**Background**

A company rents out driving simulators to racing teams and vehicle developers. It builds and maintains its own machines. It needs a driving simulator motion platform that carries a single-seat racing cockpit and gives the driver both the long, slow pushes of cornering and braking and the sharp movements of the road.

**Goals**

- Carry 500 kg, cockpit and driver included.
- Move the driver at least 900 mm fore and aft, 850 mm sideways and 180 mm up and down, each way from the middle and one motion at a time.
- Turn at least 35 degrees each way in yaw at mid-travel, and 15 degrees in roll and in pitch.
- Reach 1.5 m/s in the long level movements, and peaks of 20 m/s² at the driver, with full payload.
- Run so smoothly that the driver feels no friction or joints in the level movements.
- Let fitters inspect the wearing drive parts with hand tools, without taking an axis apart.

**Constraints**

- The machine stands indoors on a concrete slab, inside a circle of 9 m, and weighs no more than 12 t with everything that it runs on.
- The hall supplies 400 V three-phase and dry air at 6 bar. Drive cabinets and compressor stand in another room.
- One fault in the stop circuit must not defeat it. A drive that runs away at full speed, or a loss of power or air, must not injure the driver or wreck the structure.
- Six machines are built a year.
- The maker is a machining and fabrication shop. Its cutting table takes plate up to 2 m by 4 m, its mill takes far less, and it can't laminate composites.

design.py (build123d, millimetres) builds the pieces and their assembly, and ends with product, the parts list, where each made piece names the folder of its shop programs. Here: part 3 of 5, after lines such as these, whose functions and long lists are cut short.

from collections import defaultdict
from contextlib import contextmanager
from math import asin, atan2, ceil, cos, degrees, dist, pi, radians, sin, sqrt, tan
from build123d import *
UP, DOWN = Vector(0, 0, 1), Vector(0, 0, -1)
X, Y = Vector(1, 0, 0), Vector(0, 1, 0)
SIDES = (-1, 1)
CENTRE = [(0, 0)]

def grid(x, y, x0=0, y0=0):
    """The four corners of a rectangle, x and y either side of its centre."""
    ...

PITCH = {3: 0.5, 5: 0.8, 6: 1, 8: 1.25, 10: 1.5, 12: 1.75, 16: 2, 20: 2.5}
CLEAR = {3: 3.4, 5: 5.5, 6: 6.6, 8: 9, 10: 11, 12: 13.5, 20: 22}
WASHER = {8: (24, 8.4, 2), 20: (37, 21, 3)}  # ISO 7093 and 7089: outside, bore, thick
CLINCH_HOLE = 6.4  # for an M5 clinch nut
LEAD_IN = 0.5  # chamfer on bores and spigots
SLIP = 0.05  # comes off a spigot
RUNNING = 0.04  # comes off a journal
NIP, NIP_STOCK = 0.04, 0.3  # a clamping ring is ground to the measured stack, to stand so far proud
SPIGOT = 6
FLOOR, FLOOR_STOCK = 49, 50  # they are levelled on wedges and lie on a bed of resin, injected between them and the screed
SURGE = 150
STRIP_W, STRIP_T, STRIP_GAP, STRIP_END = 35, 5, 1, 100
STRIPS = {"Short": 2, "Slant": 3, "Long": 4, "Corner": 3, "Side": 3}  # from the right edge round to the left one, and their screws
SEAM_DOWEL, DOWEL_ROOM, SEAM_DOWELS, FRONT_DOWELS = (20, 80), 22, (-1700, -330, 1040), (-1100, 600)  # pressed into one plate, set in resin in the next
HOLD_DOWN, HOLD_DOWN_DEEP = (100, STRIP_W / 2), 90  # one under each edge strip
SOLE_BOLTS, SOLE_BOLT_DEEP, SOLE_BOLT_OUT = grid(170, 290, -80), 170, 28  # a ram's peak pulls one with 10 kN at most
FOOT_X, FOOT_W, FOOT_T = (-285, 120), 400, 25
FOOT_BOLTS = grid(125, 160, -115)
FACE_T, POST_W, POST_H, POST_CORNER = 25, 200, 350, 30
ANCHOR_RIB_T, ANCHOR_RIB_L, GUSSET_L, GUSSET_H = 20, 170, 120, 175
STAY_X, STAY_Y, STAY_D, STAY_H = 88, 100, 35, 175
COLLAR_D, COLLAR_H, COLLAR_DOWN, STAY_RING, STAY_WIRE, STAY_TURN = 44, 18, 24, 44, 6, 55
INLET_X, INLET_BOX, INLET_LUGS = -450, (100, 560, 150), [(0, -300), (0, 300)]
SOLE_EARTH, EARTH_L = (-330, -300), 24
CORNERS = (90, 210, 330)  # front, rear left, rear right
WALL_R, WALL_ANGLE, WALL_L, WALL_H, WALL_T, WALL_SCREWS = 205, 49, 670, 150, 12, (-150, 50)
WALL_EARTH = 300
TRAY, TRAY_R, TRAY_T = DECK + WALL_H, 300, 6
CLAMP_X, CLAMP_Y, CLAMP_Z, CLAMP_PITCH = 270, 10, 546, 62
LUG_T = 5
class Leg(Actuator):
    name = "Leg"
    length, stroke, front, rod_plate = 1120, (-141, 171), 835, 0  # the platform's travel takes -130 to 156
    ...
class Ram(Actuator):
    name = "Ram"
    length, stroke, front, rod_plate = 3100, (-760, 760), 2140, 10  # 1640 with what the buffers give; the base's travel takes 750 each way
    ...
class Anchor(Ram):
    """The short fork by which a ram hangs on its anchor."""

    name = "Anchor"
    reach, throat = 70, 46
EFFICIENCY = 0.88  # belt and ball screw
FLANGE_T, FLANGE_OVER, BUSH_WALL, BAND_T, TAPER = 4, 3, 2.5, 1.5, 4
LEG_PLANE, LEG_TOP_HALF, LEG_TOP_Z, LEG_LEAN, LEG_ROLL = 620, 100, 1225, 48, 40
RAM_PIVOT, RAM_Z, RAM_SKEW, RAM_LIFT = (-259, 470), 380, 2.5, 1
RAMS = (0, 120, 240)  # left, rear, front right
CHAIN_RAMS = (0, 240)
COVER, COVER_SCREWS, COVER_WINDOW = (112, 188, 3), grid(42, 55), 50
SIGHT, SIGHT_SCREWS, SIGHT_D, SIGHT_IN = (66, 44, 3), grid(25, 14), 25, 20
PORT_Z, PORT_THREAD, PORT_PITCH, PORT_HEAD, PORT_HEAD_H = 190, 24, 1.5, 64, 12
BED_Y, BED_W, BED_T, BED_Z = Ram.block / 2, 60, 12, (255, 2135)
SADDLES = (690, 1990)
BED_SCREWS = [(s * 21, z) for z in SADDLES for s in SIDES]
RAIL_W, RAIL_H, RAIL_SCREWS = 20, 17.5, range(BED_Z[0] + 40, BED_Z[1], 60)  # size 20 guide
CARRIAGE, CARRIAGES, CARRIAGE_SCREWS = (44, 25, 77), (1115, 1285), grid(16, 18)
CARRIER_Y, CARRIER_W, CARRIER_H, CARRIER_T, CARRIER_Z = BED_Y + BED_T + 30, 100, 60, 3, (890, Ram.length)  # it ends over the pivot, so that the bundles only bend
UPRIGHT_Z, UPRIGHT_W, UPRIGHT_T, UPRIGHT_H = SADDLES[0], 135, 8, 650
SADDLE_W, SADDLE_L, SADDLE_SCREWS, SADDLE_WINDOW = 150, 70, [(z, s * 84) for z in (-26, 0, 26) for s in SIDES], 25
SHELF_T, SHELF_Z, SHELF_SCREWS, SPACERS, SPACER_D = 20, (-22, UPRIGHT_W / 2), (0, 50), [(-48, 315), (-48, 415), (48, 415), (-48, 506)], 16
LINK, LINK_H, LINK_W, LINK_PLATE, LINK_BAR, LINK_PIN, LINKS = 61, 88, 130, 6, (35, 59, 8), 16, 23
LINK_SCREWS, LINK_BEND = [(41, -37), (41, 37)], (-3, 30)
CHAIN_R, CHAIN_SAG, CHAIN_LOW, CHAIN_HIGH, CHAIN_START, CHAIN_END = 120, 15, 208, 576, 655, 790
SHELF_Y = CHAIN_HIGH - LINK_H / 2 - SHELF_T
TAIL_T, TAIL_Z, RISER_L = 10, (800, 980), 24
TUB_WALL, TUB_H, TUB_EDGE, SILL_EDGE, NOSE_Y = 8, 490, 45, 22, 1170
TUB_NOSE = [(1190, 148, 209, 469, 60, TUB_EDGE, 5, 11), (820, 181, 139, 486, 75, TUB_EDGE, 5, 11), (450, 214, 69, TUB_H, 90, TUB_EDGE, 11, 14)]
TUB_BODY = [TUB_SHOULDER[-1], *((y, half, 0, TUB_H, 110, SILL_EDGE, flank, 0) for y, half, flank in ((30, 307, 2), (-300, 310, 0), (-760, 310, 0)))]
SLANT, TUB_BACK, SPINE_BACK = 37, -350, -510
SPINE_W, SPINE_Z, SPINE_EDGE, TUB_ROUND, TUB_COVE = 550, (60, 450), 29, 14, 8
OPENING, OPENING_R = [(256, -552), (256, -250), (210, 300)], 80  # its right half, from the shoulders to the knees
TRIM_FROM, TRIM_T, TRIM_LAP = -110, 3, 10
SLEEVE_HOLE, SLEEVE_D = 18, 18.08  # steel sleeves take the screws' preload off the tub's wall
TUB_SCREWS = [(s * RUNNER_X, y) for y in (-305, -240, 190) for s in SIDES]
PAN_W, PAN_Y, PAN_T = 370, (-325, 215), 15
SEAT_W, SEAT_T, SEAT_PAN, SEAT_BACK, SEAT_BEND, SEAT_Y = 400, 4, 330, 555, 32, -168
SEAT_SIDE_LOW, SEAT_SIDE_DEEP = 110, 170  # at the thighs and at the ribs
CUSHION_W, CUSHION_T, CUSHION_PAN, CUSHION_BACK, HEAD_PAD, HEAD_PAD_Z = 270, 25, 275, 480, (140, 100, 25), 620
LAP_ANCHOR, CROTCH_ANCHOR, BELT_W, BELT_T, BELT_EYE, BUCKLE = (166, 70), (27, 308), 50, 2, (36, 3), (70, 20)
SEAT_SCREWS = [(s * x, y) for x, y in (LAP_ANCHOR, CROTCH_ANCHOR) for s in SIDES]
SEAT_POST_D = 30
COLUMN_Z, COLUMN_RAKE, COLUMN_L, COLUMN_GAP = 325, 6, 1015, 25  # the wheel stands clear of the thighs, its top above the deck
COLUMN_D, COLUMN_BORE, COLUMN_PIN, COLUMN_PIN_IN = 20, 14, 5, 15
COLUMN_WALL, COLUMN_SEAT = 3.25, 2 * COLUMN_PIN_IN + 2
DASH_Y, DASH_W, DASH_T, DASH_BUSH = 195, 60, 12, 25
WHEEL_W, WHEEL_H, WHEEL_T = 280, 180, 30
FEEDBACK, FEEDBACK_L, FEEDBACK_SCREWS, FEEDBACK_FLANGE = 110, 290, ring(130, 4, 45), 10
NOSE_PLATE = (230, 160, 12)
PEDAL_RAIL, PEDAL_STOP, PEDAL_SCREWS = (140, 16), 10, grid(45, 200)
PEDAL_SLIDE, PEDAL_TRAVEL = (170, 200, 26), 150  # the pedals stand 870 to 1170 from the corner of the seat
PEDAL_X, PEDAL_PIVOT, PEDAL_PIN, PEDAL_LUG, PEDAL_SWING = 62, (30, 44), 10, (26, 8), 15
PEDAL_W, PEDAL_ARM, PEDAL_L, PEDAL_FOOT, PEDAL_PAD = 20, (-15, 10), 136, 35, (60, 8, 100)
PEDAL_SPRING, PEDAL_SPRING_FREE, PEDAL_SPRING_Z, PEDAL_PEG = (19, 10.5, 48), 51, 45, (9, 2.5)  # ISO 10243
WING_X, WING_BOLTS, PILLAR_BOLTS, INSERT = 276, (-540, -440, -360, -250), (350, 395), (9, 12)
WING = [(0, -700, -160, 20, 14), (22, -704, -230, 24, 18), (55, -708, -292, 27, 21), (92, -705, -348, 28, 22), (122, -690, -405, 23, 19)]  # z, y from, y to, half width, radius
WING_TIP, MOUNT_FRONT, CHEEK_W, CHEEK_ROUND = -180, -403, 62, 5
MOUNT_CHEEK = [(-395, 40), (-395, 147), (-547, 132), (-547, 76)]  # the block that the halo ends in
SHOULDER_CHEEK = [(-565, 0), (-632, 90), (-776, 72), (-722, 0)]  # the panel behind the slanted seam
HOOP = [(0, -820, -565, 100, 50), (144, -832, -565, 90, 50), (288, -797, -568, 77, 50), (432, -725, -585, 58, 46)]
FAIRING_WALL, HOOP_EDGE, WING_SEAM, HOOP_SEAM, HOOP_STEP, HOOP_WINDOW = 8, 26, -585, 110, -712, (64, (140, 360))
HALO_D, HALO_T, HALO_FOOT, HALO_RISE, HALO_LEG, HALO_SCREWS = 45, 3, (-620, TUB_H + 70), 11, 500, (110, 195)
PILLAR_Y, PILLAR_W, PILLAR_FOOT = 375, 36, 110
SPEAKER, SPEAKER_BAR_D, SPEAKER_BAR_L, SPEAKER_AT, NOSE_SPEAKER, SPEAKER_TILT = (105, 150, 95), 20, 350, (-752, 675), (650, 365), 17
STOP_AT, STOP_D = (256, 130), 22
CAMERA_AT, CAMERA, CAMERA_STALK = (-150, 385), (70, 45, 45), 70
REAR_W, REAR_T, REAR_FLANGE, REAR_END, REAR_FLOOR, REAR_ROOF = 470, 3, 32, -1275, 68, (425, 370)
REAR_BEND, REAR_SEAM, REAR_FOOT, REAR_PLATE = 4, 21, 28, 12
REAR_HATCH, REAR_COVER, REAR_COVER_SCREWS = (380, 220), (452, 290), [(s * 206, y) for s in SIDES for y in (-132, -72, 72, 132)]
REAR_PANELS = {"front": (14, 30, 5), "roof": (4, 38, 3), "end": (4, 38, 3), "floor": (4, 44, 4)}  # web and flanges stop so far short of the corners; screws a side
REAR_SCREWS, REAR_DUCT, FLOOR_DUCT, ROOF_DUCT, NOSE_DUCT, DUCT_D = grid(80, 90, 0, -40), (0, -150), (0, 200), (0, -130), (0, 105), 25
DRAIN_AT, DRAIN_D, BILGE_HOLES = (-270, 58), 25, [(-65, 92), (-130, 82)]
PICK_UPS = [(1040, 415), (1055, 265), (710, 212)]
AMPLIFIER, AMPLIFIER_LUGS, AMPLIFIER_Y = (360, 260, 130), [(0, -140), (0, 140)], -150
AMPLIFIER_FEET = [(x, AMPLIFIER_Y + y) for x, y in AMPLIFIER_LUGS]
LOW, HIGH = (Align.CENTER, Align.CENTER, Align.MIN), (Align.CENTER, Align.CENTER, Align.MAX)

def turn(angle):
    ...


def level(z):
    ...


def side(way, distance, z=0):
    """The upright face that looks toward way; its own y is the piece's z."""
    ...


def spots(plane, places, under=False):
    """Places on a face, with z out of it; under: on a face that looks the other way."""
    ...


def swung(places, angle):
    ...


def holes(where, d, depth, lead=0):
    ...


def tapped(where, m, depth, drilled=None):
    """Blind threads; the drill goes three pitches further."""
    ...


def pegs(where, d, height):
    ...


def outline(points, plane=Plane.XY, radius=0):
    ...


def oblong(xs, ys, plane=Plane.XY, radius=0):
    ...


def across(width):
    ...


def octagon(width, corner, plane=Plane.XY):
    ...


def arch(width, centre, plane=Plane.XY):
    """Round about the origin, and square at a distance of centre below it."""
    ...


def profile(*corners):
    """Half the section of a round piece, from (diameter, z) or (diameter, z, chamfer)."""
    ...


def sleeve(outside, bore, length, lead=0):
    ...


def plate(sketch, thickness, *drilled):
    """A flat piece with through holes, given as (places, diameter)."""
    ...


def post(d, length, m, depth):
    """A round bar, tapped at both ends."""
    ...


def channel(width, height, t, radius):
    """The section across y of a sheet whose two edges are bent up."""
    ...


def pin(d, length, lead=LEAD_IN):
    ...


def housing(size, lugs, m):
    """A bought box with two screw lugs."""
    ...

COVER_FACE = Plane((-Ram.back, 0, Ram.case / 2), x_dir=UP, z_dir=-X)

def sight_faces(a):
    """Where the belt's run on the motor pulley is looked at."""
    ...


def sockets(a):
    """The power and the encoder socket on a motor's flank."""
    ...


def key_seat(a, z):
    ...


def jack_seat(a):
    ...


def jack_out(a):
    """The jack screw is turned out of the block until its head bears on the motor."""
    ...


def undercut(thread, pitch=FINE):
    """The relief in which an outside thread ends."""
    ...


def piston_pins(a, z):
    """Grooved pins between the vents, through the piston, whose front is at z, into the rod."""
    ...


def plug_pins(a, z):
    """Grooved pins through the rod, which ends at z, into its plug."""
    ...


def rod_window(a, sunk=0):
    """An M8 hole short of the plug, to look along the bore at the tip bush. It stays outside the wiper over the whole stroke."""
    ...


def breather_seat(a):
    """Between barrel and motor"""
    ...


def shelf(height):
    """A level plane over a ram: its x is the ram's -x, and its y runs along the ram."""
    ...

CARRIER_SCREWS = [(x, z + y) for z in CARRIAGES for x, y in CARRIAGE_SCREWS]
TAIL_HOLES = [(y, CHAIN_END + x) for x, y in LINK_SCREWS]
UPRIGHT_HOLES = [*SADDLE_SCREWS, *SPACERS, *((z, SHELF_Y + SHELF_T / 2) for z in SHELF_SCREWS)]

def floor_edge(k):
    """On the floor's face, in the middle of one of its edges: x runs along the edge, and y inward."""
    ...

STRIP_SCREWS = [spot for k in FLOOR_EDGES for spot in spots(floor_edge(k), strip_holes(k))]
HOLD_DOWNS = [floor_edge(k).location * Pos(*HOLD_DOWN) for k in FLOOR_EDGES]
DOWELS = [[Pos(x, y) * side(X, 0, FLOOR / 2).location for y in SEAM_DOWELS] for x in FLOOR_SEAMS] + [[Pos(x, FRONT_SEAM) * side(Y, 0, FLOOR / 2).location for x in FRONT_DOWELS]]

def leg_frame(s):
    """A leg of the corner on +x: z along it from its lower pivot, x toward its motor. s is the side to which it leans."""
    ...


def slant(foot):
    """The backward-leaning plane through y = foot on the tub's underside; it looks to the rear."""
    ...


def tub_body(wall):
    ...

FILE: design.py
def nose_flank(s, at=NOSE_SPEAKER):
    """The flat side of the nose, where a loudspeaker sits."""
    (y0, half0, *_), (y1, half1, *_), (y, z) = TUB_NOSE[0], TUB_NOSE[-1], at
    taper = (half1 - half0) / (y0 - y1)
    way = Vector(s, taper).normalized()
    return Plane((s * (half0 + taper * (y0 - y)), y, z), x_dir=UP.cross(way), z_dir=way)


def nose_speaker(s):
    """Its top leans forward."""
    return nose_flank(s).location * turn(-s * SPEAKER_TILT)


def bilge(s, at=DRAIN_AT):
    """The round between side and underside, where the seat well has its port."""
    (_, half, _, _, radius, *_), (y, z) = TUB_BODY[2], at
    way = Vector(s * sqrt(z * (2 * radius - z)), 0, z - radius)
    return Plane(Vector(s * (half - radius), y, radius) + way, x_dir=Y, z_dir=way)


BULKHEAD = Plane((0, NOSE_Y, COLUMN_Z), x_dir=-X, z_dir=Y.rotate(Axis.X, -COLUMN_RAKE))
FOOTWELL = Plane((0, TUB_NOSE[1][0], TUB_NOSE[1][2]), x_dir=X, z_dir=(0, TUB_NOSE[1][2] - TUB_NOSE[0][2], TUB_NOSE[0][0] - TUB_NOSE[1][0]))
HALO_BOLTS = [(s * WING_X, y) for s in SIDES for y in WING_BOLTS] + [(0, y) for y in PILLAR_BOLTS]
REAR_CORNERS = [(SPINE_BACK - REAR_FLOOR * tan(radians(SLANT)), REAR_FLOOR), (SPINE_BACK - REAR_ROOF[0] * tan(radians(SLANT)), REAR_ROOF[0]),
                (REAR_END, REAR_ROOF[1]), (REAR_END, REAR_FLOOR)]
REAR_EDGES = dict(zip(("front", "roof", "end", "floor"), zip(REAR_CORNERS, REAR_CORNERS[1:] + REAR_CORNERS[:1])))

def rear_face(which):
    """The outside of one panel of the rear box; its z points into the box."""
    a, b = (Vector(0, *p) for p in REAR_EDGES[which])
    return Plane((a + b) / 2, x_dir=X, z_dir=X.cross(b - a))


def opening(z, wider=0):
    with BuildSketch(level(z)) as sketch:
        add(outline(OPENING + [(-x, y) for x, y in OPENING[::-1]]))
        fillet(sketch.vertices(), OPENING_R)
        if wider:
            offset(amount=wider)
    return sketch.sketch


def make_tub():
    with BuildPart() as part:
        add(tub_body(0))
        add(tub_body(TUB_WALL), mode=Mode.SUBTRACT)
        extrude(opening(TUB_H), 2 * TUB_WALL, both=True, mode=Mode.SUBTRACT)
        for where, d in tub_holes():
            holes([spot * Pos(0, 0, 1) for spot in where], d, 2 * TUB_WALL)
    return part.part


def sleeved_holes():
    """Each with z out of the tub."""
    return (spots(level(0), TUB_SCREWS, under=True) + spots(FOOTWELL, PEDAL_SCREWS, under=True) + spots(BULKHEAD, FEEDBACK_SCREWS) + spots(rear_face("front"), REAR_SCREWS)
            + [nose_flank(s, at).location for s in SIDES for at in PICK_UPS])


def tub_holes():
    return [(sleeved_holes(), SLEEVE_HOLE), (spots(BULKHEAD, CENTRE), COLUMN_D + 1), (spots(rear_face("front"), [REAR_DUCT]) + spots(BULKHEAD, [NOSE_DUCT]), DUCT_D),
            ([nose_flank(s).location for s in SIDES] + spots(level(TUB_H), HALO_BOLTS), CLEAR[8]), (spots(level(TUB_H), [STOP_AT]), STOP_D + 0.5),
            ([bilge(-1).location], DRAIN_D), ([bilge(-1, at).location for at in BILGE_HOLES], CLEAR[6])]


def make_tub_sleeve():
    return sleeve(SLEEVE_D, CLEAR[8], TUB_WALL)


def make_edge_trim():
    with BuildPart() as part:
        extrude(opening(TUB_H + TRIM_T, TRIM_LAP) - opening(TUB_H + TRIM_T, -TRIM_T), -TUB_WALL - 2 * TRIM_T)
        fillet(part.edges().filter_by(Plane.XY), TRIM_T - 0.5)
        extrude(opening(TUB_H, 2 * TRIM_LAP) - opening(TUB_H), -TUB_WALL, mode=Mode.SUBTRACT)
        split(bisect_by=side(Y, TRIM_FROM))
    return part.part


def make_floor_pan():
    seat = [(x, SEAT_Y + y) for x, y in SEAT_SCREWS]
    with BuildPart() as part:
        extrude(oblong(across(PAN_W), PAN_Y, radius=20), PAN_T)
        holes(spots(level(PAN_T), TUB_SCREWS), CLEAR[8], PAN_T)
        holes(spots(level(PAN_T), seat), 8, PAN_T)
    return part.part


SEAT_CORNER = (SEAT_BEND + SEAT_T / 2) * tan(radians(90 - SLANT) / 2)  # from where the bend begins to where pan and back would meet
SEAT_AT = Vector(0, SEAT_Y, TUB_WALL + PAN_T)
SEAT_KNEE = rear_face("front").to_local_coords(SEAT_AT + Vector(0, -SEAT_CORNER, SEAT_T / 2))
SEAT_POST_L = -SEAT_KNEE.Z - SEAT_T / 2 - TUB_WALL
BACKREST = Plane(Pos(-SEAT_AT) * rear_face("front").location * Pos(0, SEAT_KNEE.Y + SEAT_CORNER, SEAT_KNEE.Z - SEAT_T / 2) * Rot(0, 180, 0))  # its y runs up from the bend
BACKREST_SCREWS = [(x, y - SEAT_KNEE.Y - SEAT_CORNER) for x, y in REAR_SCREWS]


def make_seat_post():
    """Ties the seat's back and the shoulder belts to the plate behind the tub."""
    return post(SEAT_POST_D, SEAT_POST_L, 8, 20)


def on_backrest(up, off):
    return tuple(BACKREST.from_local_coords((0, up, off)))[1:]


def band(plane, width, t, radius, *points):
    """A strip whose middle runs through points in a plane, bent round at each corner."""
    with BuildPart() as part:
        with BuildLine(plane) as middle:
            FilletPolyline(*points, radius=radius)
        start, after = (plane.from_local_coords(p) for p in points[:2])
        sweep(oblong(across(width), across(t), Plane(start, x_dir=plane.z_dir, z_dir=after - start)), middle.line)
    return part.part


def seat_layer(width, t, off, pan, back):
    """Follows pan and backrest, with its middle off their face."""
    radius = SEAT_BEND - off
    corner = radius * tan(radians(90 - SLANT) / 2)
    return band(Plane.YZ, width, t, radius, (pan, SEAT_T + off), (-corner, SEAT_T + off), on_backrest(back, off))


def make_seat():
    with BuildPart() as part:
        add(seat_layer(SEAT_W, SEAT_T, -SEAT_T / 2, SEAT_PAN, SEAT_BACK))
        holes(spots(level(SEAT_T), SEAT_SCREWS) + spots(BACKREST, BACKREST_SCREWS), CLEAR[8], SEAT_T)
    return part.part


def make_seat_side():
    heel = -(SEAT_BEND + SEAT_T) * tan(radians(90 - SLANT) / 2)
    corners = [(SEAT_PAN, 0), (SEAT_PAN, SEAT_SIDE_LOW), on_backrest(SEAT_SIDE_LOW, SEAT_SIDE_DEEP), on_backrest(0.65 * SEAT_BACK, SEAT_SIDE_DEEP), on_backrest(0.8 * SEAT_BACK, -SEAT_T), (heel, 0)]
    return plate(outline(corners, radius=SEAT_BEND + SEAT_T), SEAT_T)


def make_seat_pad():
    return seat_layer(CUSHION_W, CUSHION_T, CUSHION_T / 2, CUSHION_PAN, CUSHION_BACK)


def make_head_pad():
    with BuildPart() as part:
        extrude(oblong(across(HEAD_PAD[0]), across(HEAD_PAD[1]), radius=40), HEAD_PAD[2])
        fillet(part.edges().group_by(Axis.Z)[-1], 12)
    return part.part


def make_harness():
    (hip, lap_y), (crotch, front), (shoulder, top), (eye, eye_t) = LAP_ANCHOR, CROTCH_ANCHOR, BACKREST_SCREWS[2], BELT_EYE
    low, high, step_in = eye_t, CUSHION_T + BELT_T, 2 * BELT_T
    corner = (SEAT_BEND - high) * tan(radians(90 - SLANT) / 2)
    with BuildPart() as part:
        for s in SIDES:
            add(band(Plane.XZ.offset(-lap_y), BELT_W, BELT_T, BELT_T, (s * (hip - eye / 3), SEAT_T + low), (s * (CUSHION_W / 2 + step_in), SEAT_T + low),
                     (s * (CUSHION_W / 2 + step_in), SEAT_T + high), (0, SEAT_T + high)))
            add(band(Plane.YZ.offset(s * crotch), BELT_W, BELT_T, BELT_T, (front - eye / 3, SEAT_T + low), (CUSHION_PAN + step_in, SEAT_T + low),
                     (CUSHION_PAN + step_in, SEAT_T + high), (lap_y, SEAT_T + high)))
            add(band(Plane.YZ.offset(s * shoulder), BELT_W, BELT_T, BELT_T, on_backrest(top - eye / 3, low), on_backrest(CUSHION_BACK + step_in, low),
                     on_backrest(CUSHION_BACK + step_in, high), (-corner, SEAT_T + high), (lap_y, SEAT_T + high)))
        pegs(spots(level(SEAT_T + high), [(0, lap_y)]), *BUCKLE)
        eyes = spots(level(SEAT_T), SEAT_SCREWS) + spots(BACKREST, BACKREST_SCREWS[2:])
        pegs(eyes, eye, eye_t)
        holes([spot * lift(eye_t) for spot in eyes], CLEAR[8], eye_t)
    return part.part


DASH_Z = COLUMN_Z + (NOSE_Y - DASH_Y - DASH_T / 2) * tan(radians(COLUMN_RAKE))
DASH_BORE = Pos(0, 0, DASH_T / 2) * Rot(COLUMN_RAKE, 0, 0)


def dash_outline():
    return arch(DASH_W, DASH_Z - TUB_WALL - PAN_T)


def make_column_stand():
    with BuildPart() as part:
        extrude(dash_outline(), DASH_T)
        holes([DASH_BORE * lift(DASH_T)], DASH_BUSH, 2 * DASH_T)
    return part.part


def make_column_bush():
    return sleeve(DASH_BUSH, COLUMN_D + 0.2, DASH_T, LEAD_IN)


COLUMN_ENDS = spots(level(COLUMN_L), CENTRE) + spots(level(0), CENTRE, under=True)


def cross_hole(z):
    holes(spots(side(X, COLUMN_D / 2, z), CENTRE), COLUMN_PIN, COLUMN_D)


def make_steering_column():
    with BuildPart() as part:
        add(sleeve(COLUMN_D, COLUMN_D - 2 * COLUMN_WALL, COLUMN_L))
        holes(COLUMN_ENDS, COLUMN_BORE, COLUMN_SEAT)
        cross_hole(COLUMN_PIN_IN)
        cross_hole(COLUMN_L - COLUMN_PIN_IN)
    return part.part


def make_column_pin():
    return pin(COLUMN_PIN, COLUMN_D)


def make_steering_wheel():
    with BuildPart() as part:
        extrude(oblong(across(WHEEL_W), across(WHEEL_H), radius=55), -WHEEL_T)
        for s in SIDES:
            extrude(oblong((s * 70, s * (WHEEL_W / 2 - WHEEL_T)), across(WHEEL_H - 70), radius=18), -WHEEL_T, mode=Mode.SUBTRACT)
        fillet(part.edges().filter_by(Plane.XY), 8)
        pegs(spots(level(0), CENTRE), COLUMN_BORE - SLIP, 2 * COLUMN_PIN_IN)
        cross_hole(COLUMN_PIN_IN)
    return part.part


def feedback_rotor(play):
    shaft, tip = COLUMN_BORE - SLIP + play, -COLUMN_GAP - 2 * COLUMN_PIN_IN
    return profile((0, tip), (shaft, tip), (shaft, 25 - play), (FEEDBACK / 2 + play, 25 - play), (FEEDBACK / 2 + play, FEEDBACK_L - 40 + play), (0, FEEDBACK_L - 40 + play))


def make_steering_motor():
    with BuildPart() as part:
        extrude(octagon(FEEDBACK, 33), FEEDBACK_L)
        chamfer(part.edges().group_by(Axis.Z)[-1], 6)
        extrude(octagon(FEEDBACK + 4, 4), FEEDBACK_FLANGE)
        holes(spots(level(FEEDBACK_FLANGE), FEEDBACK_SCREWS), CLEAR[8], FEEDBACK_FLANGE)
        revolve(feedback_rotor(0.05), Axis.Z, mode=Mode.SUBTRACT)
    return part.part


def make_steering_rotor():
    with BuildPart() as part:
        revolve(feedback_rotor(0), Axis.Z)
        cross_hole(-COLUMN_GAP - COLUMN_PIN_IN)
    return part.part


def make_nose_plate():
    width, height, thickness = NOSE_PLATE
    return plate(oblong(across(width), across(height), radius=40), thickness, (FEEDBACK_SCREWS, 8), (CENTRE, COLUMN_D + 6))


def make_pedal_rail():
    (width, height), half = PEDAL_RAIL, PEDAL_SLIDE[1] / 2 + PEDAL_TRAVEL
    with BuildPart() as part:
        extrude(oblong(across(width), across(2 * (half + PEDAL_STOP))), height)
        for s in SIDES:
            extrude(oblong((s * (width / 2 - 8), s * width), across(4 * half)), height / 2, mode=Mode.SUBTRACT)
            extrude(oblong(across(width), (s * half, s * (half + PEDAL_STOP)), level(height)), PEDAL_STOP)
        holes(spots(level(0), PEDAL_SCREWS, under=True), 8, height - 1)
    return part.part


def pedal_pivot(s):
    return Pos(s * PEDAL_X, *PEDAL_PIVOT)


PEDAL_SEAT = side(Y, PEDAL_ARM[1], PEDAL_SPRING_Z)


def make_pedal_box():
    """A slide that grips its rail. For each pedal it has two lugs with the pivot pin, and a load cell that the return spring bears on."""
    (width, length, height), (rail_w, rail_h), (lug_w, lug_t) = PEDAL_SLIDE, PEDAL_RAIL, PEDAL_LUG
    inside, foot = PEDAL_W / 2 + 2 * SLIP, height - PEDAL_PIVOT[1]
    with BuildPart() as part:
        extrude(oblong(across(width), across(length), level(2)), height - 2)
        extrude(oblong(across(rail_w - 14), across(length)), rail_h, mode=Mode.SUBTRACT)
        extrude(oblong(across(rail_w + SLIP), across(length), level(rail_h)), -rail_h / 2 - SLIP, mode=Mode.SUBTRACT)
        for s in SIDES:
            for j in SIDES:
                extrude(arch(lug_w, -foot, Plane(pedal_pivot(s) * side(X * j, inside).location)), lug_t)
            pegs([pedal_pivot(s) * side(X, -inside).location], PEDAL_PIN - 2 * RUNNING, 2 * inside)
            cell = Plane(pedal_pivot(s) * PEDAL_SEAT.offset(PEDAL_SPRING[2]).location)
            extrude(arch(lug_w, PEDAL_SPRING_Z - foot, cell), length / 2 - cell.origin.Y)
            pegs(spots(cell, CENTRE, under=True), *PEDAL_PEG)
    return part.part


def make_pedal():
    """At rest its heel stands on the slide; its toe lands there at the end of the swing."""
    (back, front), (pad_w, pad_t, pad_h), sole = PEDAL_ARM, PEDAL_PAD, PEDAL_SLIDE[2] - PEDAL_PIVOT[1]
    heel = [(-PEDAL_FOOT, sole + 10), (-PEDAL_FOOT, sole), (10 - PEDAL_FOOT, sole)]
    toe = swung([(-y, z) for y, z in heel[::-1]], PEDAL_SWING)
    top = PEDAL_L + pad_h / 4
    with BuildPart() as part:
        extrude(outline([*heel, (0, sole + 5), *toe, (front, -sole), (front, PEDAL_L / 2), (0, top), (back, top), (back, -sole)], Plane.YZ), PEDAL_W / 2, both=True)
        extrude(oblong(across(pad_w), across(pad_h), side(-Y, -back, PEDAL_L), 10), pad_t)
        pegs(spots(PEDAL_SEAT, CENTRE), *PEDAL_PEG)
        holes(spots(side(X, PEDAL_W / 2), CENTRE), PEDAL_PIN, PEDAL_W)
    return part.part


def make_pedal_spring():
    return sleeve(*PEDAL_SPRING)


def make_stop_button():
    with BuildPart() as part:
        revolve(profile((0, -40), (STOP_D - 2, -40), (STOP_D - 2, -16), (STOP_D, -16), (STOP_D, 0), (30, 0), (30, 14), (40, 14), (40, 26, 5), (0, 26)), Axis.Z)
    return part.part


def make_stop_button_nut():
    return sleeve(30, STOP_D, 6)


def fairing(rows, wall=0):
    """A smooth upright body, or with wall the room in it, open below."""
    heights = [rows[0][0] - bool(wall), *(row[0] for row in rows[1:-1]), rows[-1][0] - wall]
    with BuildPart() as part:
        loft([oblong(across(2 * (half - wall)), (y0 + 1.2 * wall, y1 - 2 * wall), level(z), radius - wall) for z, (_, y0, y1, half, radius) in zip(heights, rows)])
        if rows is HOOP:
            fillet(part.edges().group_by(Axis.Z)[-1], HOOP_EDGE - wall)
    return part.part


HALO = Plane((0, *HALO_FOOT), x_dir=X, z_dir=(0, -sin(radians(HALO_RISE)), cos(radians(HALO_RISE))))


def insert_holes(ys):
    holes(spots(level(0), [(0, y) for y in ys], under=True), INSERT[0], INSERT[1] + 3)


def halo_screws(x, half):
    """On both sides of a leg of the halo that lies at x, in the halo's frame."""
    return [[Pos(x, y) * side(X * s, half).location for y in HALO_SCREWS] for s in SIDES]


def cheek(corners):
    with BuildPart() as part:
        extrude(outline(corners, Plane.YZ), CHEEK_W / 2, both=True)
        fillet(part.edges(), CHEEK_ROUND)
    return part.part


def wing(*cheeks):
    """The side of the headrest, which is sintered in three lengths"""
    on_halo = Pos(0, 0, -TUB_H) * HALO.location
    socket = on_halo * Rot(-90, 0, 0)
    with BuildPart() as room:
        split(fairing(WING, FAIRING_WALL), Plane(on_halo), Keep.BOTTOM)
        split(bisect_by=side(Y, WING_BOLTS[-1]), keep=Keep.BOTTOM)
        with Locations(socket * Pos(0, 0, -FAIRING_WALL)):
            Cylinder(HALO_D / 2 + FAIRING_WALL, HALO_LEG, align=LOW, mode=Mode.SUBTRACT)
        with Locations(*((0, y) for y in WING_BOLTS)):
            Box(2 * HALO_D, 2.5 * INSERT[0], TUB_H, mode=Mode.SUBTRACT)
    with BuildPart() as part:
        add([fairing(WING), *map(cheek, cheeks)])
        split(bisect_by=side(Y, WING_TIP), keep=Keep.BOTTOM)
        add(room.part, mode=Mode.SUBTRACT)
        with Locations(socket):
            Cylinder(HALO_D / 2 + 0.1, HALO_LEG, align=LOW, mode=Mode.SUBTRACT)
        insert_holes(WING_BOLTS)
        for where in halo_screws(0, CHEEK_W / 2):
            holes([on_halo * spot for spot in where], CLEAR[5], CHEEK_W / 4)
    return part.part


def make_headrest_wing():
    with BuildPart() as part:
        split(wing(), side(Y, MOUNT_FRONT), Keep.TOP)
        split(bisect_by=Plane(lift(-TUB_H) * HALO.location).offset(-HALO_D / 4), keep=Keep.BOTTOM)
    return part.part


def make_halo_mount():
    with BuildPart() as part:
        split(wing(MOUNT_CHEEK), side(Y, MOUNT_FRONT), Keep.BOTTOM)
        split(bisect_by=slant(WING_SEAM), keep=Keep.BOTTOM)
    return part.part


def make_shoulder_fairing():
    with BuildPart() as part:
        add([wing(), cheek(SHOULDER_CHEEK)])
        split(bisect_by=slant(WING_SEAM), keep=Keep.TOP)
        with BuildSketch(Plane.YZ):
            add(outline(SHOULDER_CHEEK))
            offset(amount=-FAIRING_WALL)
        extrude(amount=CHEEK_W / 2 - FAIRING_WALL, both=True, mode=Mode.SUBTRACT)
    return part.part


def hoop(keep):
    with BuildPart() as part:
        add(fairing(HOOP))
        add(fairing(HOOP, FAIRING_WALL), mode=Mode.SUBTRACT)
        split(bisect_by=level(HOOP_SEAM), keep=keep)
    return part.part


def make_hoop_plinth():
    with BuildPart() as part:
        add(hoop(Keep.BOTTOM))
        extrude(oblong(across(SPINE_W), (HOOP_STEP, 0)), TUB_H - SPINE_Z[1], mode=Mode.SUBTRACT)
    return part.part


HEAD_REST = side(Y, HOOP[0][2] + 2, HEAD_PAD_Z)


def make_roll_hoop():
    with BuildPart() as part:
        add(hoop(Keep.TOP))
        extrude(oblong(across(HEAD_PAD[0] / 3), across(HEAD_PAD[1] - 40), Plane(lift(-SPINE_Z[1]) * HEAD_REST.location), 15), -FAIRING_WALL)
        extrude(oblong(across(HOOP_WINDOW[0]), HOOP_WINDOW[1], side(-Y, -HOOP_STEP), 20), SPINE_W, mode=Mode.SUBTRACT)
        holes(spots(side(X, SPINE_W / 2), [(SPEAKER_AT[0], SPEAKER_AT[1] - SPINE_Z[1])]), SPEAKER_BAR_D + 0.2, SPINE_W)
    return part.part


def halo(outside, bore=0):
    with BuildPart() as part:
        with BuildLine() as path:
            Line((WING_X, 0), (WING_X, HALO_LEG))
            ThreePointArc((WING_X, HALO_LEG), (0, HALO_LEG + WING_X), (-WING_X, HALO_LEG))
            Line((-WING_X, HALO_LEG), (-WING_X, 0))
        with BuildSketch(Plane((WING_X, 0, 0), x_dir=UP, z_dir=Y)):
            Circle(outside / 2)
            if bore:
                Circle(bore / 2, mode=Mode.SUBTRACT)
        sweep(path=path.line)
    return part.part


def make_halo():
    with BuildPart() as part:
        add(halo(HALO_D, HALO_D - 2 * HALO_T))
        holes([spot for s in SIDES for where in halo_screws(s * WING_X, HALO_D / 2) for spot in where], 5, 2 * HALO_T)
    return part.part


def make_halo_pillar():
    crown = HALO.from_local_coords((0, HALO_LEG + WING_X)) - UP * TUB_H
    rows = [(0, PILLAR_Y, PILLAR_FOOT, PILLAR_W + 14), (crown.Z / 2, (PILLAR_Y + crown.Y) / 2 + 15, 64, PILLAR_W - 8), (crown.Z - 10, crown.Y + 18, 60, PILLAR_W + 24)]
    with BuildPart() as part:
        loft([oblong(across(width), across(length), Plane((0, y, z)), 11) for z, y, length, width in rows])
        add(Pos(0, 0, -TUB_H) * HALO.location * halo(HALO_D + 0.2), mode=Mode.SUBTRACT)
        insert_holes(PILLAR_BOLTS)
    return part.part


def make_speaker():
    width, height, depth = SPEAKER
    with BuildPart() as part:
        Box(width, height, depth, align=LOW)
        fillet(part.edges(), 14)
        for s in SIDES:
            holes(spots(side(X * s, width / 2, depth / 2), [(0, 0)]), 50, 5, 4)
        holes(spots(level(0), CENTRE, under=True), 8, 16)
    return part.part


def make_speaker_bar():
    half, relief = SPEAKER_BAR_L / 2, undercut(8, PITCH[8])
    end = [(SPEAKER_BAR_D, half, LEAD_IN), (relief, half), (relief, half + 3), (8, half + 3), (8, half + 14, 0.8), (0, half + 14)]
    with BuildPart() as part:
        revolve(profile(*[(d, -z, *rest) for d, z, *rest in end[::-1]], *end), Axis.Z)
    return part.part


def make_driver_camera():
    width, depth, height = CAMERA
    with BuildPart() as part:
        with Locations((0, 0, CAMERA_STALK)):
            Box(width, depth, height, align=LOW)
        fillet(part.edges(), 8)
        revolve(profile((0, 0), (44, 0), (44, 6), (14, 14), (14, CAMERA_STALK), (0, CAMERA_STALK)), Axis.Z)
    return part.part


def rear_seam(which):
    """Where the side panels are screwed to a panel's flanges, along it."""
    _, notch, count = REAR_PANELS[which]
    reach = dist(*REAR_EDGES[which]) / 2 - notch - 15
    return [reach * (2 * k / (count - 1) - 1) for k in range(count)]


def rear_panel(which, *drilled):
    short, notch, _ = REAR_PANELS[which]
    half = dist(*REAR_EDGES[which]) / 2 - short
    with BuildPart() as part:
        extrude(channel(REAR_W, REAR_FLANGE, REAR_T, REAR_BEND), half, both=True)
        with Locations(*grid(REAR_W / 2, half)):
            Box(2 * (REAR_BEND + REAR_T + 1), 2 * (notch - short), 2 * REAR_FLANGE, mode=Mode.SUBTRACT)
        for s in SIDES:
            holes(spots(side(X * s, REAR_W / 2, REAR_SEAM), [(y, 0) for y in rear_seam(which)]), CLINCH_HOLE, REAR_T)
        for places, d in drilled:
            holes(spots(level(REAR_T), places), d, REAR_T)
    return part.part


def make_rear_box_front():
    """The plate that the box hangs on; the cables touch only the tub's wall."""
    length = dist(*REAR_EDGES["front"]) - 2 * REAR_PANELS["front"][0]
    with BuildPart() as part:
        add(plate(oblong(across(REAR_W), across(length)), REAR_PLATE, (REAR_SCREWS, CLEAR[8]), ([REAR_DUCT], DUCT_D + 15)))
        for s in SIDES:
            tapped(spots(side(X * s, REAR_W / 2, REAR_PLATE / 2), [(y, 0) for y in rear_seam("front")]), 5, 12)
    return part.part


def make_rear_box_roof():
    return rear_panel("roof", ([ROOF_DUCT], DUCT_D))


def make_rear_box_end():
    with BuildPart() as part:
        add(rear_panel("end", (REAR_COVER_SCREWS, CLINCH_HOLE)))
        extrude(oblong(*map(across, REAR_HATCH), radius=20), REAR_T, mode=Mode.SUBTRACT)
    return part.part


def make_rear_box_cover():
    return plate(oblong(*map(across, REAR_COVER), radius=5), REAR_T, (REAR_COVER_SCREWS, CLEAR[5]))


def make_rear_box_floor():
    return rear_panel("floor", ([FLOOR_DUCT], DUCT_D), (AMPLIFIER_FEET, CLINCH_HOLE))


REAR_SIDE_SCREWS = [tuple(rear_face(which).from_local_coords((0, y, REAR_PLATE / 2 if which == "front" else REAR_SEAM)))[1:] for which in REAR_EDGES for y in rear_seam(which)]


def make_rear_box_side():
    (y, z) = REAR_CORNERS[-1]
    return plate(outline([*REAR_CORNERS[:-1], (y, z - REAR_FOOT), (y + REAR_FOOT, z - REAR_FOOT), (y + REAR_FOOT, z)], radius=2), REAR_T, (REAR_SIDE_SCREWS, CLEAR[5]))


def make_cockpit_unit():
    return housing(AMPLIFIER, AMPLIFIER_LUGS, 5)


# ================================================================ Putting it together
PLACES, BODIES, STEPS = defaultdict(list), defaultdict(list), [[]]
JOINS, JOINTS, STOPS, LOOPS, COUPLES, DRIVES, SPRINGS, CABLES = [], [], [], [], [], [], [], []
FLIP = Rot(180, 0, 0)


def lift(z):
    return Pos(0, 0, z)


def point(frame, *p):
    return [round(v, 4) for v in (frame * Pos(*p)).position]


def heading(frame, way):
    return [round(v, 8) for v in (frame * Pos(way)).position - frame.position]


def on_edge(x, y, z, angle, thickness):
    """A plate standing on its edge, with its x at angle, centred on its thickness."""
    return Pos(x, y, z) * turn(angle) * Rot(90, 0, 0) * lift(-thickness / 2)


def place(name, frame, body):
    PLACES[name].append(frame)
    BODIES[body].append(f"{name}-{len(PLACES[name])}")
    return BODIES[body][-1]


def step(copies, frame, way=UP, travel=60):
    STEPS[-1].append({"put": copies, "from": heading(frame, way), "travel": travel})


def fit(name, frame, body, way=UP, travel=60, **joins):
    """One copy, brought in from way in its own frame, and joined to the copies named."""
    copy = place(name, frame, body)
    step([copy], frame, way, travel)
    JOINS.extend([copy, other, how] for how, others in joins.items() for other in others)
    return copy


def fit_all(name, frame, where, body, travel):
    step([place(name, frame * spot, body) for spot in where], frame * where[0], UP, travel)


def screws(m, length, frame, where, body, kind="Screw"):
    """Class 10.9, each set with thread-locking compound."""
    fit_all(f"{kind} M{m}x{length}", frame, where, body, length + 2)


def earth(frame, body):
    """An earth lead's own screw, on a spot left bare of paint."""
    fit("Earth lug", frame, body, UP, 15)
    screws(6, 12, frame, spots(level(2), CENTRE), body)


def by_path(*moves):
    STEPS[-1][-1] = {"put": STEPS[-1][-1]["put"], "path": list(moves)}


@contextmanager
def group(name, frame=Location(), way=UP, travel=60):
    """What is built on the bench and then brought in as one."""
    STEPS.append([])
    yield
    steps = STEPS.pop()
    STEPS[-1].append({"group": name, "steps": steps})
    step(["@" + name], frame, way, travel)


def hinge(name, on, moves, frame, axis, **more):
    JOINTS.append({"name": name, "type": "hinge", "on": on, "moves": moves, "at": point(frame), "axis": heading(frame, axis), **more})


def loop(first, second, frame, axis):
    LOOPS.append({"between": [first, second], "at": point(frame), "axis": heading(frame, axis)})


# ---------------------------------------------------------------- The nine actuators
class Strut:
    """One actuator in its place. foot and head lie at its pivots, with y along the pins of the forks that it hangs in; frame has x toward the motor."""

    def __init__(self, a, number, foot, head, frame, lower, upper, chain=False, hand=0):
        self.a, self.name, self.first, self.chain, self.hand = a, f"{a.name.lower()} {number}", number == 1, chain, hand
        self.foot, self.head, self.frame, self.lower, self.upper = foot, head, frame, lower, upper
        self.motor = frame * Pos(a.centres, 0, a.block_z) * turn(180 * (chain or hand > 0))  # its sockets look down, or on a leg inward
        self.length = (head.position - foot.position).length
        self.out = self.length - a.length
        self.slide = self.name if chain else self.name + ".slide"
        self.barrel, self.rod, self.screw, self.rotor, self.foot_cross, self.head_cross = (
            f"{self.name} {body}" for body in ("barrel", "rod", "screw", "rotor", "foot cross", "head cross"))


FLOOR_CENTRE = Pos(0, -SURGE)
ANCHORS = [FLOOR_CENTRE * turn(k) * Pos(*RAM_PIVOT) * turn(RAM_SKEW) * Pos(-Ram.length, 0) for k in RAMS]
BRACKETS = [turn(k) * Pos(*RAM_PIVOT) for k in RAMS]
ALONG_RAM = Plane((0, 0, RAM_Z), x_dir=UP, z_dir=X).location


def ram(number, angle, anchor, bracket):
    foot, head, chain = anchor * ALONG_RAM, bracket * ALONG_RAM, angle in CHAIN_RAMS
    frame = Plane(foot.position, x_dir=UP, z_dir=head.position - foot.position).location * turn(-90 * chain)  # a chain takes the room above the barrel
    return Strut(Ram, number, foot, head, frame, "floor", "base", chain)


def leg(number, corner, s):
    frame = turn(corner) * leg_frame(s)
    return Strut(Leg, number, frame, frame * lift(Leg.length) * turn(-s * LEG_ROLL), frame, "base", "top", hand=s)


RAM_STRUTS = [ram(k + 1, *where) for k, where in enumerate(zip(RAMS, ANCHORS, BRACKETS))]
LEG_STRUTS = [leg(2 * k + j + 1, corner, s) for k, corner in enumerate(CORNERS) for j, s in enumerate(SIDES)]
ON_THE_FLOOR = {s.name + " foot tilt": 0 for s in RAM_STRUTS}


def fit_fork(a, frame, body, screw_l=0):
    fit(f"{a.name} fork", frame, body, UP, 30)
    screws(a.fork_screw, screw_l or a.fork_screw_l, frame, spots(level(-a.throat - a.fork_screw - 1), a.fork_holes), body)


def fit_trunnions(a, fork, body, cramped=0, way_out=()):
    """cramped: the side whose pin and screws come round a corner."""
    for s in SIDES:
        cheek = fork * side(Y * s, a.gap + a.cheek).location
        path = [heading(cheek, UP * (a.cheek + a.cup_l + 5)), *way_out * (s == cramped)]
        fit(f"{a.name} trunnion", cheek, body)
        by_path(*path)
        screws(a.cap_screw, a.cap_screw_l, cheek, spots(level(a.cap_t), a.cap_holes), body)
        by_path(*path)


def fit_cross(a, frame, body, fork):
    with group(body, fork, UP, 2 * a.gap):
        cross = fit(f"{a.name} cross", frame, body)
        for way in (X, Y, -X, -Y):
            fit(f"{a.name} needle bearing", frame * side(way, a.cross).location, body, UP, 25, press=[cross])


def fit_end_stop(s, frame, seat):
    buffer = fit(f"{s.a.name} buffer", frame, s.barrel, UP, 80, glue=[seat])
    fit(f"{s.a.name} bumper", frame * lift(s.a.buffer_l), s.barrel, glue=[buffer])


def build_ball_screw(s):
    a, n, f = s.a, s.a.name, s.frame
    moving, over_tip = rod_fork(s) * lift(-a.length), a.tip_z - a.piston_z - s.out + 80
    pair = [place(f"{n} ball screw", f * lift(a.bearing_z), s.screw), place(f"{n} ball nut", moving * lift(a.nut_z), s.rod)]
    step(pair, f)
    COUPLES.append({"follows": s.screw, "drive": s.slide, "ratio": -360 / a.lead, "between": pair, "unit": True})
    piston = fit(f"{n} piston", moving * lift(a.piston_z), s.rod, UP, over_tip)
    screws(a.nut_screw, a.nut_screw_l, moving, spots(level(a.nut_z + a.nut_screw + 1), a.nut_holes, under=True), s.rod)
    STEPS[-1].append({"put": [place(f"{n} wear band", moving * lift(a.piston_z + a.band_z), s.rod)], "in_place": "wound"})
    with group(s.name + " tip", f):
        bush = fit(f"{n} tip bush", f * lift(a.tip_seat), s.screw)
        fit(f"{n} tip bearing", f * lift(a.tip_seat), s.screw, DOWN, glue=[bush])
    fit(f"{n} tip washer", f * lift(a.tip_seat + a.tip_w), s.screw)
    screws(a.tip_screw, a.tip_screw_l, f, spots(level(a.tip_seat + a.tip_w + a.tip_washer_t), CENTRE), s.screw)
    rod = fit(f"{n} rod", moving * lift(a.rod_z), s.rod, UP, over_tip, glue=[piston])
    plug = fit(f"{n} rod plug", moving * lift(a.plug_z), s.rod, glue=[rod])
    for where, other in ((piston_pins(a, a.rod_z), piston), (plug_pins(a, a.plug_z), plug)):
        for spot in where:
            fit(f"{n} rod pin", moving * spot * lift(-a.rod_pin_l - 1), s.rod, UP, a.rod_pin_l + 5, press=[rod, other])
    screws(8, 6, moving * lift(a.rod_z), [rod_window(a, 0.5)], s.rod, "Set screw")  # on a ram it ends short of the bore, clear of the tip bush
    with group(s.name + " bearing", f, DOWN, 220):
        block = fit(f"{n} bearing block", f * lift(a.block_z), s.barrel)
        fit_end_stop(s, f * lift(a.barrel_z + SPIGOT), block)
        step([place(f"{n} outer ring", f * lift(a.bearing_z), s.barrel), place(f"{n} inner ring", f * lift(a.bearing_z), s.screw)], f, DOWN)
    fit(f"{n} locknut", f * lift(a.bearing_z - a.locknut_w), s.screw, DOWN, 120)
    fit(f"{n} bearing cap", f * lift(a.block_z - SPIGOT - NIP / 2), s.barrel, DOWN, 120)
    fit(f"{n} key", f * key_seat(a, a.pulley_z + a.pulley_w / 2).location, s.screw, UP, 15)


def switch_seats(a):
    return spots(side(-X, a.bore / 2 + 0.3, a.barrel_z), [(0, z) for z in a.switches])

def build_barrel(s):
    a, n, f = s.a, s.a.name, s.frame
    fit(f"{n} barrel", f * lift(a.barrel_z), s.barrel, UP, s.length)
    for z in SADDLES * s.chain:
        fit("Saddle", f * lift(z), s.barrel, UP, s.length - z)
    with group(s.name + " nose", f, UP, s.length - a.nose_z):
        nose = fit(f"{n} nose", f * lift(a.nose_z), s.barrel)
        fit(f"{n} rod bush", f * lift(a.bush_z), s.barrel, DOWN, a.nose_l + 10, press=[nose])
        fit(f"{n} wiper", f * lift(a.front - a.wiper_t), s.barrel, press=[nose])
        fit_end_stop(s, f * lift(a.bush_z) * FLIP, nose)
    fit_all(f"{n} tie rod", f, spots(level(a.barrel_z - 1.5 * a.tie - 2 + a.tie_l), a.ties), s.barrel, a.tie_l)
    fit_all(f"Nut M{a.tie}", f, spots(level(a.front), a.ties), s.barrel, 25)
    fit_all("Limit switch", f, switch_seats(a), s.barrel, 15)
    if a is Ram:
        fit("Port plug", f * side(-X, a.barrel / 2, a.barrel_z + PORT_Z).location, s.barrel, UP, 15)
    else:
        fit("Breather", f * lift(a.barrel_z) * breather_seat(a), s.barrel, UP, 15)


def build_transfer_case(s):
    a, n, f = s.a, s.a.name, s.frame
    beside = f * Pos(a.centres, 0)
    flange = beside * lift(a.block_z)
    fit(f"{n} case", f * lift(a.case_z), s.barrel, DOWN, a.case + 10)
    screws(a.tie, a.case_screw_l, f, spots(level(a.block_z - a.floor), a.ties, under=True), s.barrel)
    fit(f"Hexagon screw M{a.jack}x{a.jack_l}", f * lift(a.block_z) * jack_seat(a) * lift(jack_out(a)), s.barrel, UP, a.jack_l)
    with group(s.name + " motor", f, UP, a.case):
        motor = [place(f"{n} motor", s.motor, s.barrel), place(f"{n} rotor", flange, s.rotor)]
        step(motor, f)
        fit(f"{n} key", beside * key_seat(a, a.pulley_z + a.pulley_w / 2).location, s.rotor, UP, 15)
    shafts = ((beside, s.rotor, f"{n} motor"), (f, s.screw, n))
    pulleys = []
    for frame, body, whose in shafts:
        with group(body + " pulley", f, DOWN, a.case):
            pulleys.append(fit(f"{whose} pulley", frame * lift(a.pulley_z), body))
            fit(f"{n} taper bush", frame * lift(a.pulley_z), body, DOWN)
    belt = fit(f"{n} belt", f * lift(a.pulley_z + 1), s.barrel, DOWN, a.case)
    screws(a.motor_screw, a.motor_screw_l, flange, spots(level(a.flange_t), a.motor_holes), s.barrel)  # once the belt is jacked tight
    for name, spot in zip(("Power plug" if a is Ram else "Leg power plug", "Motor plug"), sockets(a)):
        fit(name, s.motor * spot, s.barrel, UP, 20)
    for frame, body, whose in shafts:
        fit(f"{whose} belt flange", frame * lift(a.pulley_z - FLANGE_T), body, DOWN)
        screws(a.end_screw, a.end_screw_l, frame, spots(level(a.pulley_z - FLANGE_T), CENTRE, under=True), body)
    lid = fit(f"{n} lid", f * lift(a.reach), s.barrel, DOWN)
    screws(a.lid_screw, a.lid_screw_l, f, spots(level(a.reach + a.lid_screw + 1), a.lid_holes, under=True), s.barrel)
    fit("Blanking plug", beside * lift(a.reach), s.barrel, DOWN, press=[lid])
    for face in sight_faces(a):
        fit("Sight cover", f * lift(a.case_z) * face.location, s.barrel, UP, 15)
        screws(5, 10, f * lift(a.case_z), spots(face.offset(SIGHT[2]), SIGHT_SCREWS), s.barrel, "Button screw")
    if a is Ram:
        cover = f * lift(a.case_z) * COVER_FACE.location
        fit("Case cover", cover, s.barrel)
        screws(6, 12, cover, spots(level(COVER[2]), COVER_SCREWS), s.barrel, "Button screw")
    COUPLES.append({"follows": s.rotor, "drive": s.screw, "between": pulleys, "belt": belt})
    feed = a.lead / a.ratio
    newtons = 2 * pi * EFFICIENCY * 1000 / feed  # at a standstill; in speeding up, as much as a third of the peak goes to rotor, pulleys and screw
    DRIVES.append({"joint": s.slide, "by": motor, "rated": round(a.rated * newtons), "peak": round(a.peak * newtons), "speed": round(a.rpm * feed / 60), "brake": True})


def rod_fork(s):
    """The rod turns in the barrel until its fork lies square to the one it hangs in."""
    return Plane(s.head.position, x_dir=heading(s.head, X), z_dir=heading(s.frame, UP)).location * turn(90)


def build_actuator(s):
    a, f = s.a, s.frame
    build_ball_screw(s)
    build_barrel(s)
    build_transfer_case(s)
    if s.chain:
        build_carrier(s)
    elif a is Ram:
        fit("Rod plate", rod_fork(s) * lift(-a.reach - a.rod_plate), s.rod)
    case_fork = f * turn(0 if s.chain else 90) * FLIP
    for fork, body, cross, cross_body, screw_l in ((case_fork, s.barrel, s.foot, s.foot_cross, 0), (rod_fork(s), s.rod, s.head, s.head_cross, a.rod_screw_l)):
        fit_fork(a, fork, body, screw_l)
        fit_cross(a, cross, cross_body, fork)
        fit_trunnions(a, fork, body)
    # A slide's range is its stroke between the bumpers. The controller runs the slides together, within the limits of yaw and travel.
    jacked = {"range": [0, RAM_LIFT]} if a is Ram else {}
    hinge(s.name + " foot tilt", s.lower, s.foot_cross, s.foot, Y, **jacked)
    hinge(s.name + " foot swing", s.foot_cross, s.barrel, s.foot, X)
    stroke = [round(end - s.out, 1) for end in a.stroke]
    JOINTS.append({"name": s.name, "type": "slide" if s.chain else "turn-slide", "on": s.barrel, "moves": s.rod, "at": point(f, 0, 0, a.nose_z), "axis": heading(f, UP),
                   "range": stroke if s.chain else {"slide": stroke}, **({"after": ON_THE_FLOOR} if a is Ram else {})})
    hinge(s.name + " head swing", s.rod, s.head_cross, s.head, X)
    if s.first:
        hinge(s.name + " head tilt", s.head_cross, s.upper, s.head, Y)
    else:
        for j in SIDES:
            loop(s.head_cross, s.upper, s.head * Pos(0, j * (a.cross - a.cup_l / 2)), Y)
    hinge(s.screw, s.barrel, s.screw, f * lift(a.bearing_z + a.bearing_w / 2), UP)
    hinge(s.rotor, s.barrel, s.rotor, f * Pos(a.centres, 0, a.block_z), UP)


# ---------------------------------------------------------------- Carriers and chains
def flat_on(height):
    """A plate that lies at a height over a ram, its y along the ram."""
    return shelf(height).location


def build_carrier(s):
    f, moving = s.frame, s.frame * lift(s.out)
    bed, rail = f * flat_on(BED_Y), f * flat_on(BED_Y + BED_T)
    fit("Rail bed", bed, s.barrel)
    screws(6, 25, bed, spots(level(BED_T), BED_SCREWS), s.barrel, "Button screw")
    screws(10, 25, f, spots(side(-Y, Ram.barrel / 2 + 25), [(0, z) for z in SADDLES]), s.barrel)
    fit("Rail", rail, s.barrel)
    screws(5, 20, rail, spots(level(RAIL_H - 6), [(0, z) for z in RAIL_SCREWS]), s.barrel)
    for z in CARRIAGES:
        fit("Carriage", rail * Pos(0, z + s.out), s.rod, Y, BED_Z[1] - z - s.out + 50)
    with group(s.name + " carrier", f, Y, 200):
        tube = fit("Carrier", moving * Pos(0, CARRIER_Y), s.rod)
        fit("Carrier post", moving * lift(Ram.plug_z + Ram.plug_head), s.rod, -Y, weld=[tube])
        fit("Carrier tail", moving * flat_on(CARRIER_Y - TAIL_T), s.rod, DOWN, weld=[tube])
        for z, way_out in zip(CARRIER_Z, (FLIP, Location())):
            fit("Edge guard", moving * Pos(0, CARRIER_Y + CARRIER_H / 2, z) * way_out, s.rod, UP, 20, press=[tube])
    fit_all("Screw M5x10", moving, spots(shelf(CARRIER_Y + CARRIER_T), CARRIER_SCREWS), s.rod, CARRIER_H + 15)
    uprights = [f * Plane((side_x, 0, UPRIGHT_Z), x_dir=UP, z_dir=-X).location for side_x in (-SADDLE_W / 2, SADDLE_W / 2 + UPRIGHT_T)]
    fit("Upright", uprights[0], s.barrel)
    screws(8, 20, uprights[0], spots(level(UPRIGHT_T), SADDLE_SCREWS), s.barrel, "Button screw")
    fit("Chain shelf", f * lift(UPRIGHT_Z) * flat_on(SHELF_Y), s.barrel)
    fit_all("Upright spacer", uprights[0], spots(level(0), SPACERS, under=True), s.barrel, 30)
    screws(8, 20, uprights[0], spots(level(UPRIGHT_T), UPRIGHT_HOLES[len(SADDLE_SCREWS):]), s.barrel, "Button screw")
    fit("Upright", uprights[1], s.barrel, Y, UPRIGHT_H)
    screws(8, 20, uprights[1], spots(level(0), UPRIGHT_HOLES, under=True), s.barrel, "Button screw")
    by_path(heading(f, X * 22), heading(f, UP * UPRIGHT_W))  # they come along the ram, past the motor's end


def chain_headings(out):
    """How far each link has turned from the shelf, with the rod that far out: the upper run sags into the bend."""
    upper, bent, sag = LINKS / 3, LINKS / 3, radians(CHAIN_SAG)
    for _ in range(60):
        angles = [sag * min((k + 0.5) / upper, 1) + (pi - sag) * min(max((k + 0.5 - upper) / bent, 0), 1) for k in range(LINKS)]
        bent *= (CHAIN_HIGH - CHAIN_LOW) / sum(LINK * sin(v) for v in angles)
        upper += (CHAIN_START - sum(LINK * cos(v) for v in angles) - CHAIN_END - out) / (2 * LINK)
    return [0, *angles, pi]


def chain_bends(out):
    angles = chain_headings(out)
    return [degrees(b - a) for a, b in zip(angles, angles[1:])]


def chain_links(s):
    """The body and the place of each link, from the shelf to the carrier."""
    at, links = Vector(0, CHAIN_HIGH, CHAIN_START + LINK), []
    for body, angle in zip([s.barrel, *(f"{s.name} link {k + 1}" for k in range(LINKS)), s.rod], chain_headings(s.out)):
        along = Vector(0, -sin(angle), -cos(angle))
        links.append((body, s.frame * Plane(at, x_dir=along, z_dir=(0, -cos(angle), sin(angle))).location))
        at += along * LINK
    return links


def fit_chain(s):
    links = chain_links(s)
    fit("Chain riser", s.frame * lift(s.out + TAIL_HOLES[0][1]) * flat_on(CARRIER_Y), s.rod)
    STEPS[-1] += [{"put": [place("Chain link" if " link " in body else "Chain end", frame, body)], "in_place": "threaded"} for body, frame in links]
    for (on, _), (body, frame), bend in zip(links, links[1:-1], chain_bends(s.out)):
        hinge(body, on, body, frame, -Y, range=[round(limit - bend, 1) for limit in LINK_BEND], limp=True)
    loop(s.rod, links[-2][0], links[-1][1], -Y)
    inside = LINK_H / 2 - LINK_BAR[2]
    screws(6, 20, links[0][1], spots(level(inside), LINK_SCREWS, under=True), s.barrel)
    screws(6, 40, links[-1][1], spots(level(-inside), LINK_SCREWS), s.rod)


# ---------------------------------------------------------------- Floor and anchors
def fit_dowels(where, plates):
    for spot, plate_copy in zip(where, plates):
        fit("Seam dowel", FLOOR_CENTRE * spot * lift(-SEAM_DOWEL[1] / 2), "floor", press=[plate_copy])


def build_floor():
    """The plates are levelled, dowelled, screwed down and grouted; their seams are bonded with steel-loaded epoxy, and the whole face is lapped as one."""
    plates = [fit("Left floor plate", FLOOR_CENTRE, "floor")]
    for name, seam in zip(("Middle", "Right"), DOWELS):
        fit_dowels(seam, plates[-1:] * len(seam))
        plates.append(fit(f"{name} floor plate", FLOOR_CENTRE, "floor", X, glue=plates[-1:]))
    fit_dowels(DOWELS[-1], plates)
    fit("Front floor plate", FLOOR_CENTRE, "floor", Y, glue=plates)
    fit_all("Floor anchor", FLOOR_CENTRE, HOLD_DOWNS, "floor", FLOOR + HOLD_DOWN_DEEP)
    names, turned_over = list(STRIPS), lift(STRIP_T) * Rot(0, 180, 0)
    for k, name in enumerate(names + names[-2:0:-1]):
        lying = FLOOR_CENTRE * floor_edge(k).location
        step([place(f"{name} edge strip", lying if k < len(names) else lying * turned_over, "floor")], lying)
    screws(8, 20, FLOOR_CENTRE * lift(STRIP_T), STRIP_SCREWS, "floor", "Button screw")


SOLE_LUG = Pos(*SOLE_EARTH, FLOOR) * turn(-90)
WALL_LUG = turn(WALL_ANGLE) * Pos(WALL_R, WALL_EARTH, TRAY)
RING_CLAMPS = [Pos(STAY_X, s * STAY_Y, FLOOR + FOOT_T + STAY_H - COLLAR_DOWN) * turn(s * STAY_TURN) for s in SIDES]


def build_anchor(s, f):
    top, back, flank = FLOOR + FOOT_T, -Anchor.reach - FACE_T, (POST_W - ANCHOR_RIB_T) / 2 - 10
    fit("Sole plate", f, "floor")
    fit_all("Foundation bolt", f, spots(level(FLOOR + SOLE_BOLT_OUT), SOLE_BOLTS), "floor", FLOOR + SOLE_BOLT_DEEP)  # set in resin, which also fills their holes in the plate
    fit_all("Washer M20", f, spots(level(FLOOR), SOLE_BOLTS), "floor", 40)
    fit_all("Nut M20", f, spots(level(FLOOR + WASHER[20][2]), SOLE_BOLTS), "floor", 40)
    earth(f * SOLE_LUG, "floor")
    with group(s.name + " anchor"):
        foot = fit("Anchor foot", f * lift(FLOOR), "floor")
        face = fit("Anchor post", s.foot * lift(back) * turn(-90), "floor", Y, weld=[foot])
        for y in (-flank, 0, flank):
            fit("Anchor rib", f * on_edge(back, y, top, 180, ANCHOR_RIB_T), "floor", X, 200, weld=[foot, face])
        for j in SIDES:
            fit("Anchor gusset", f * on_edge(-Anchor.reach, j * flank, top, 0, ANCHOR_RIB_T), "floor", X, 200, weld=[foot, face])
        for j, clamp in zip(SIDES * s.chain, RING_CLAMPS):
            stay = fit("Cable stay", f * Pos(STAY_X, j * STAY_Y, top), "floor", weld=[foot])
            fit("Ring clamp", f * clamp, "floor", clamp=[stay])
    screws(20, 55, f, spots(level(top), FOOT_BOLTS), "floor")
    fit("Inlet box", f * Pos(INLET_X, 0, FLOOR), "floor")
    screws(8, 20, f * Pos(INLET_X, 0, FLOOR), spots(level(LUG_T), INLET_LUGS), "floor")
    fit_fork(Anchor, s.foot, "floor")


# ---------------------------------------------------------------- Base
CLAMP = Pos(CLAMP_X, CLAMP_Y, CLAMP_Z)
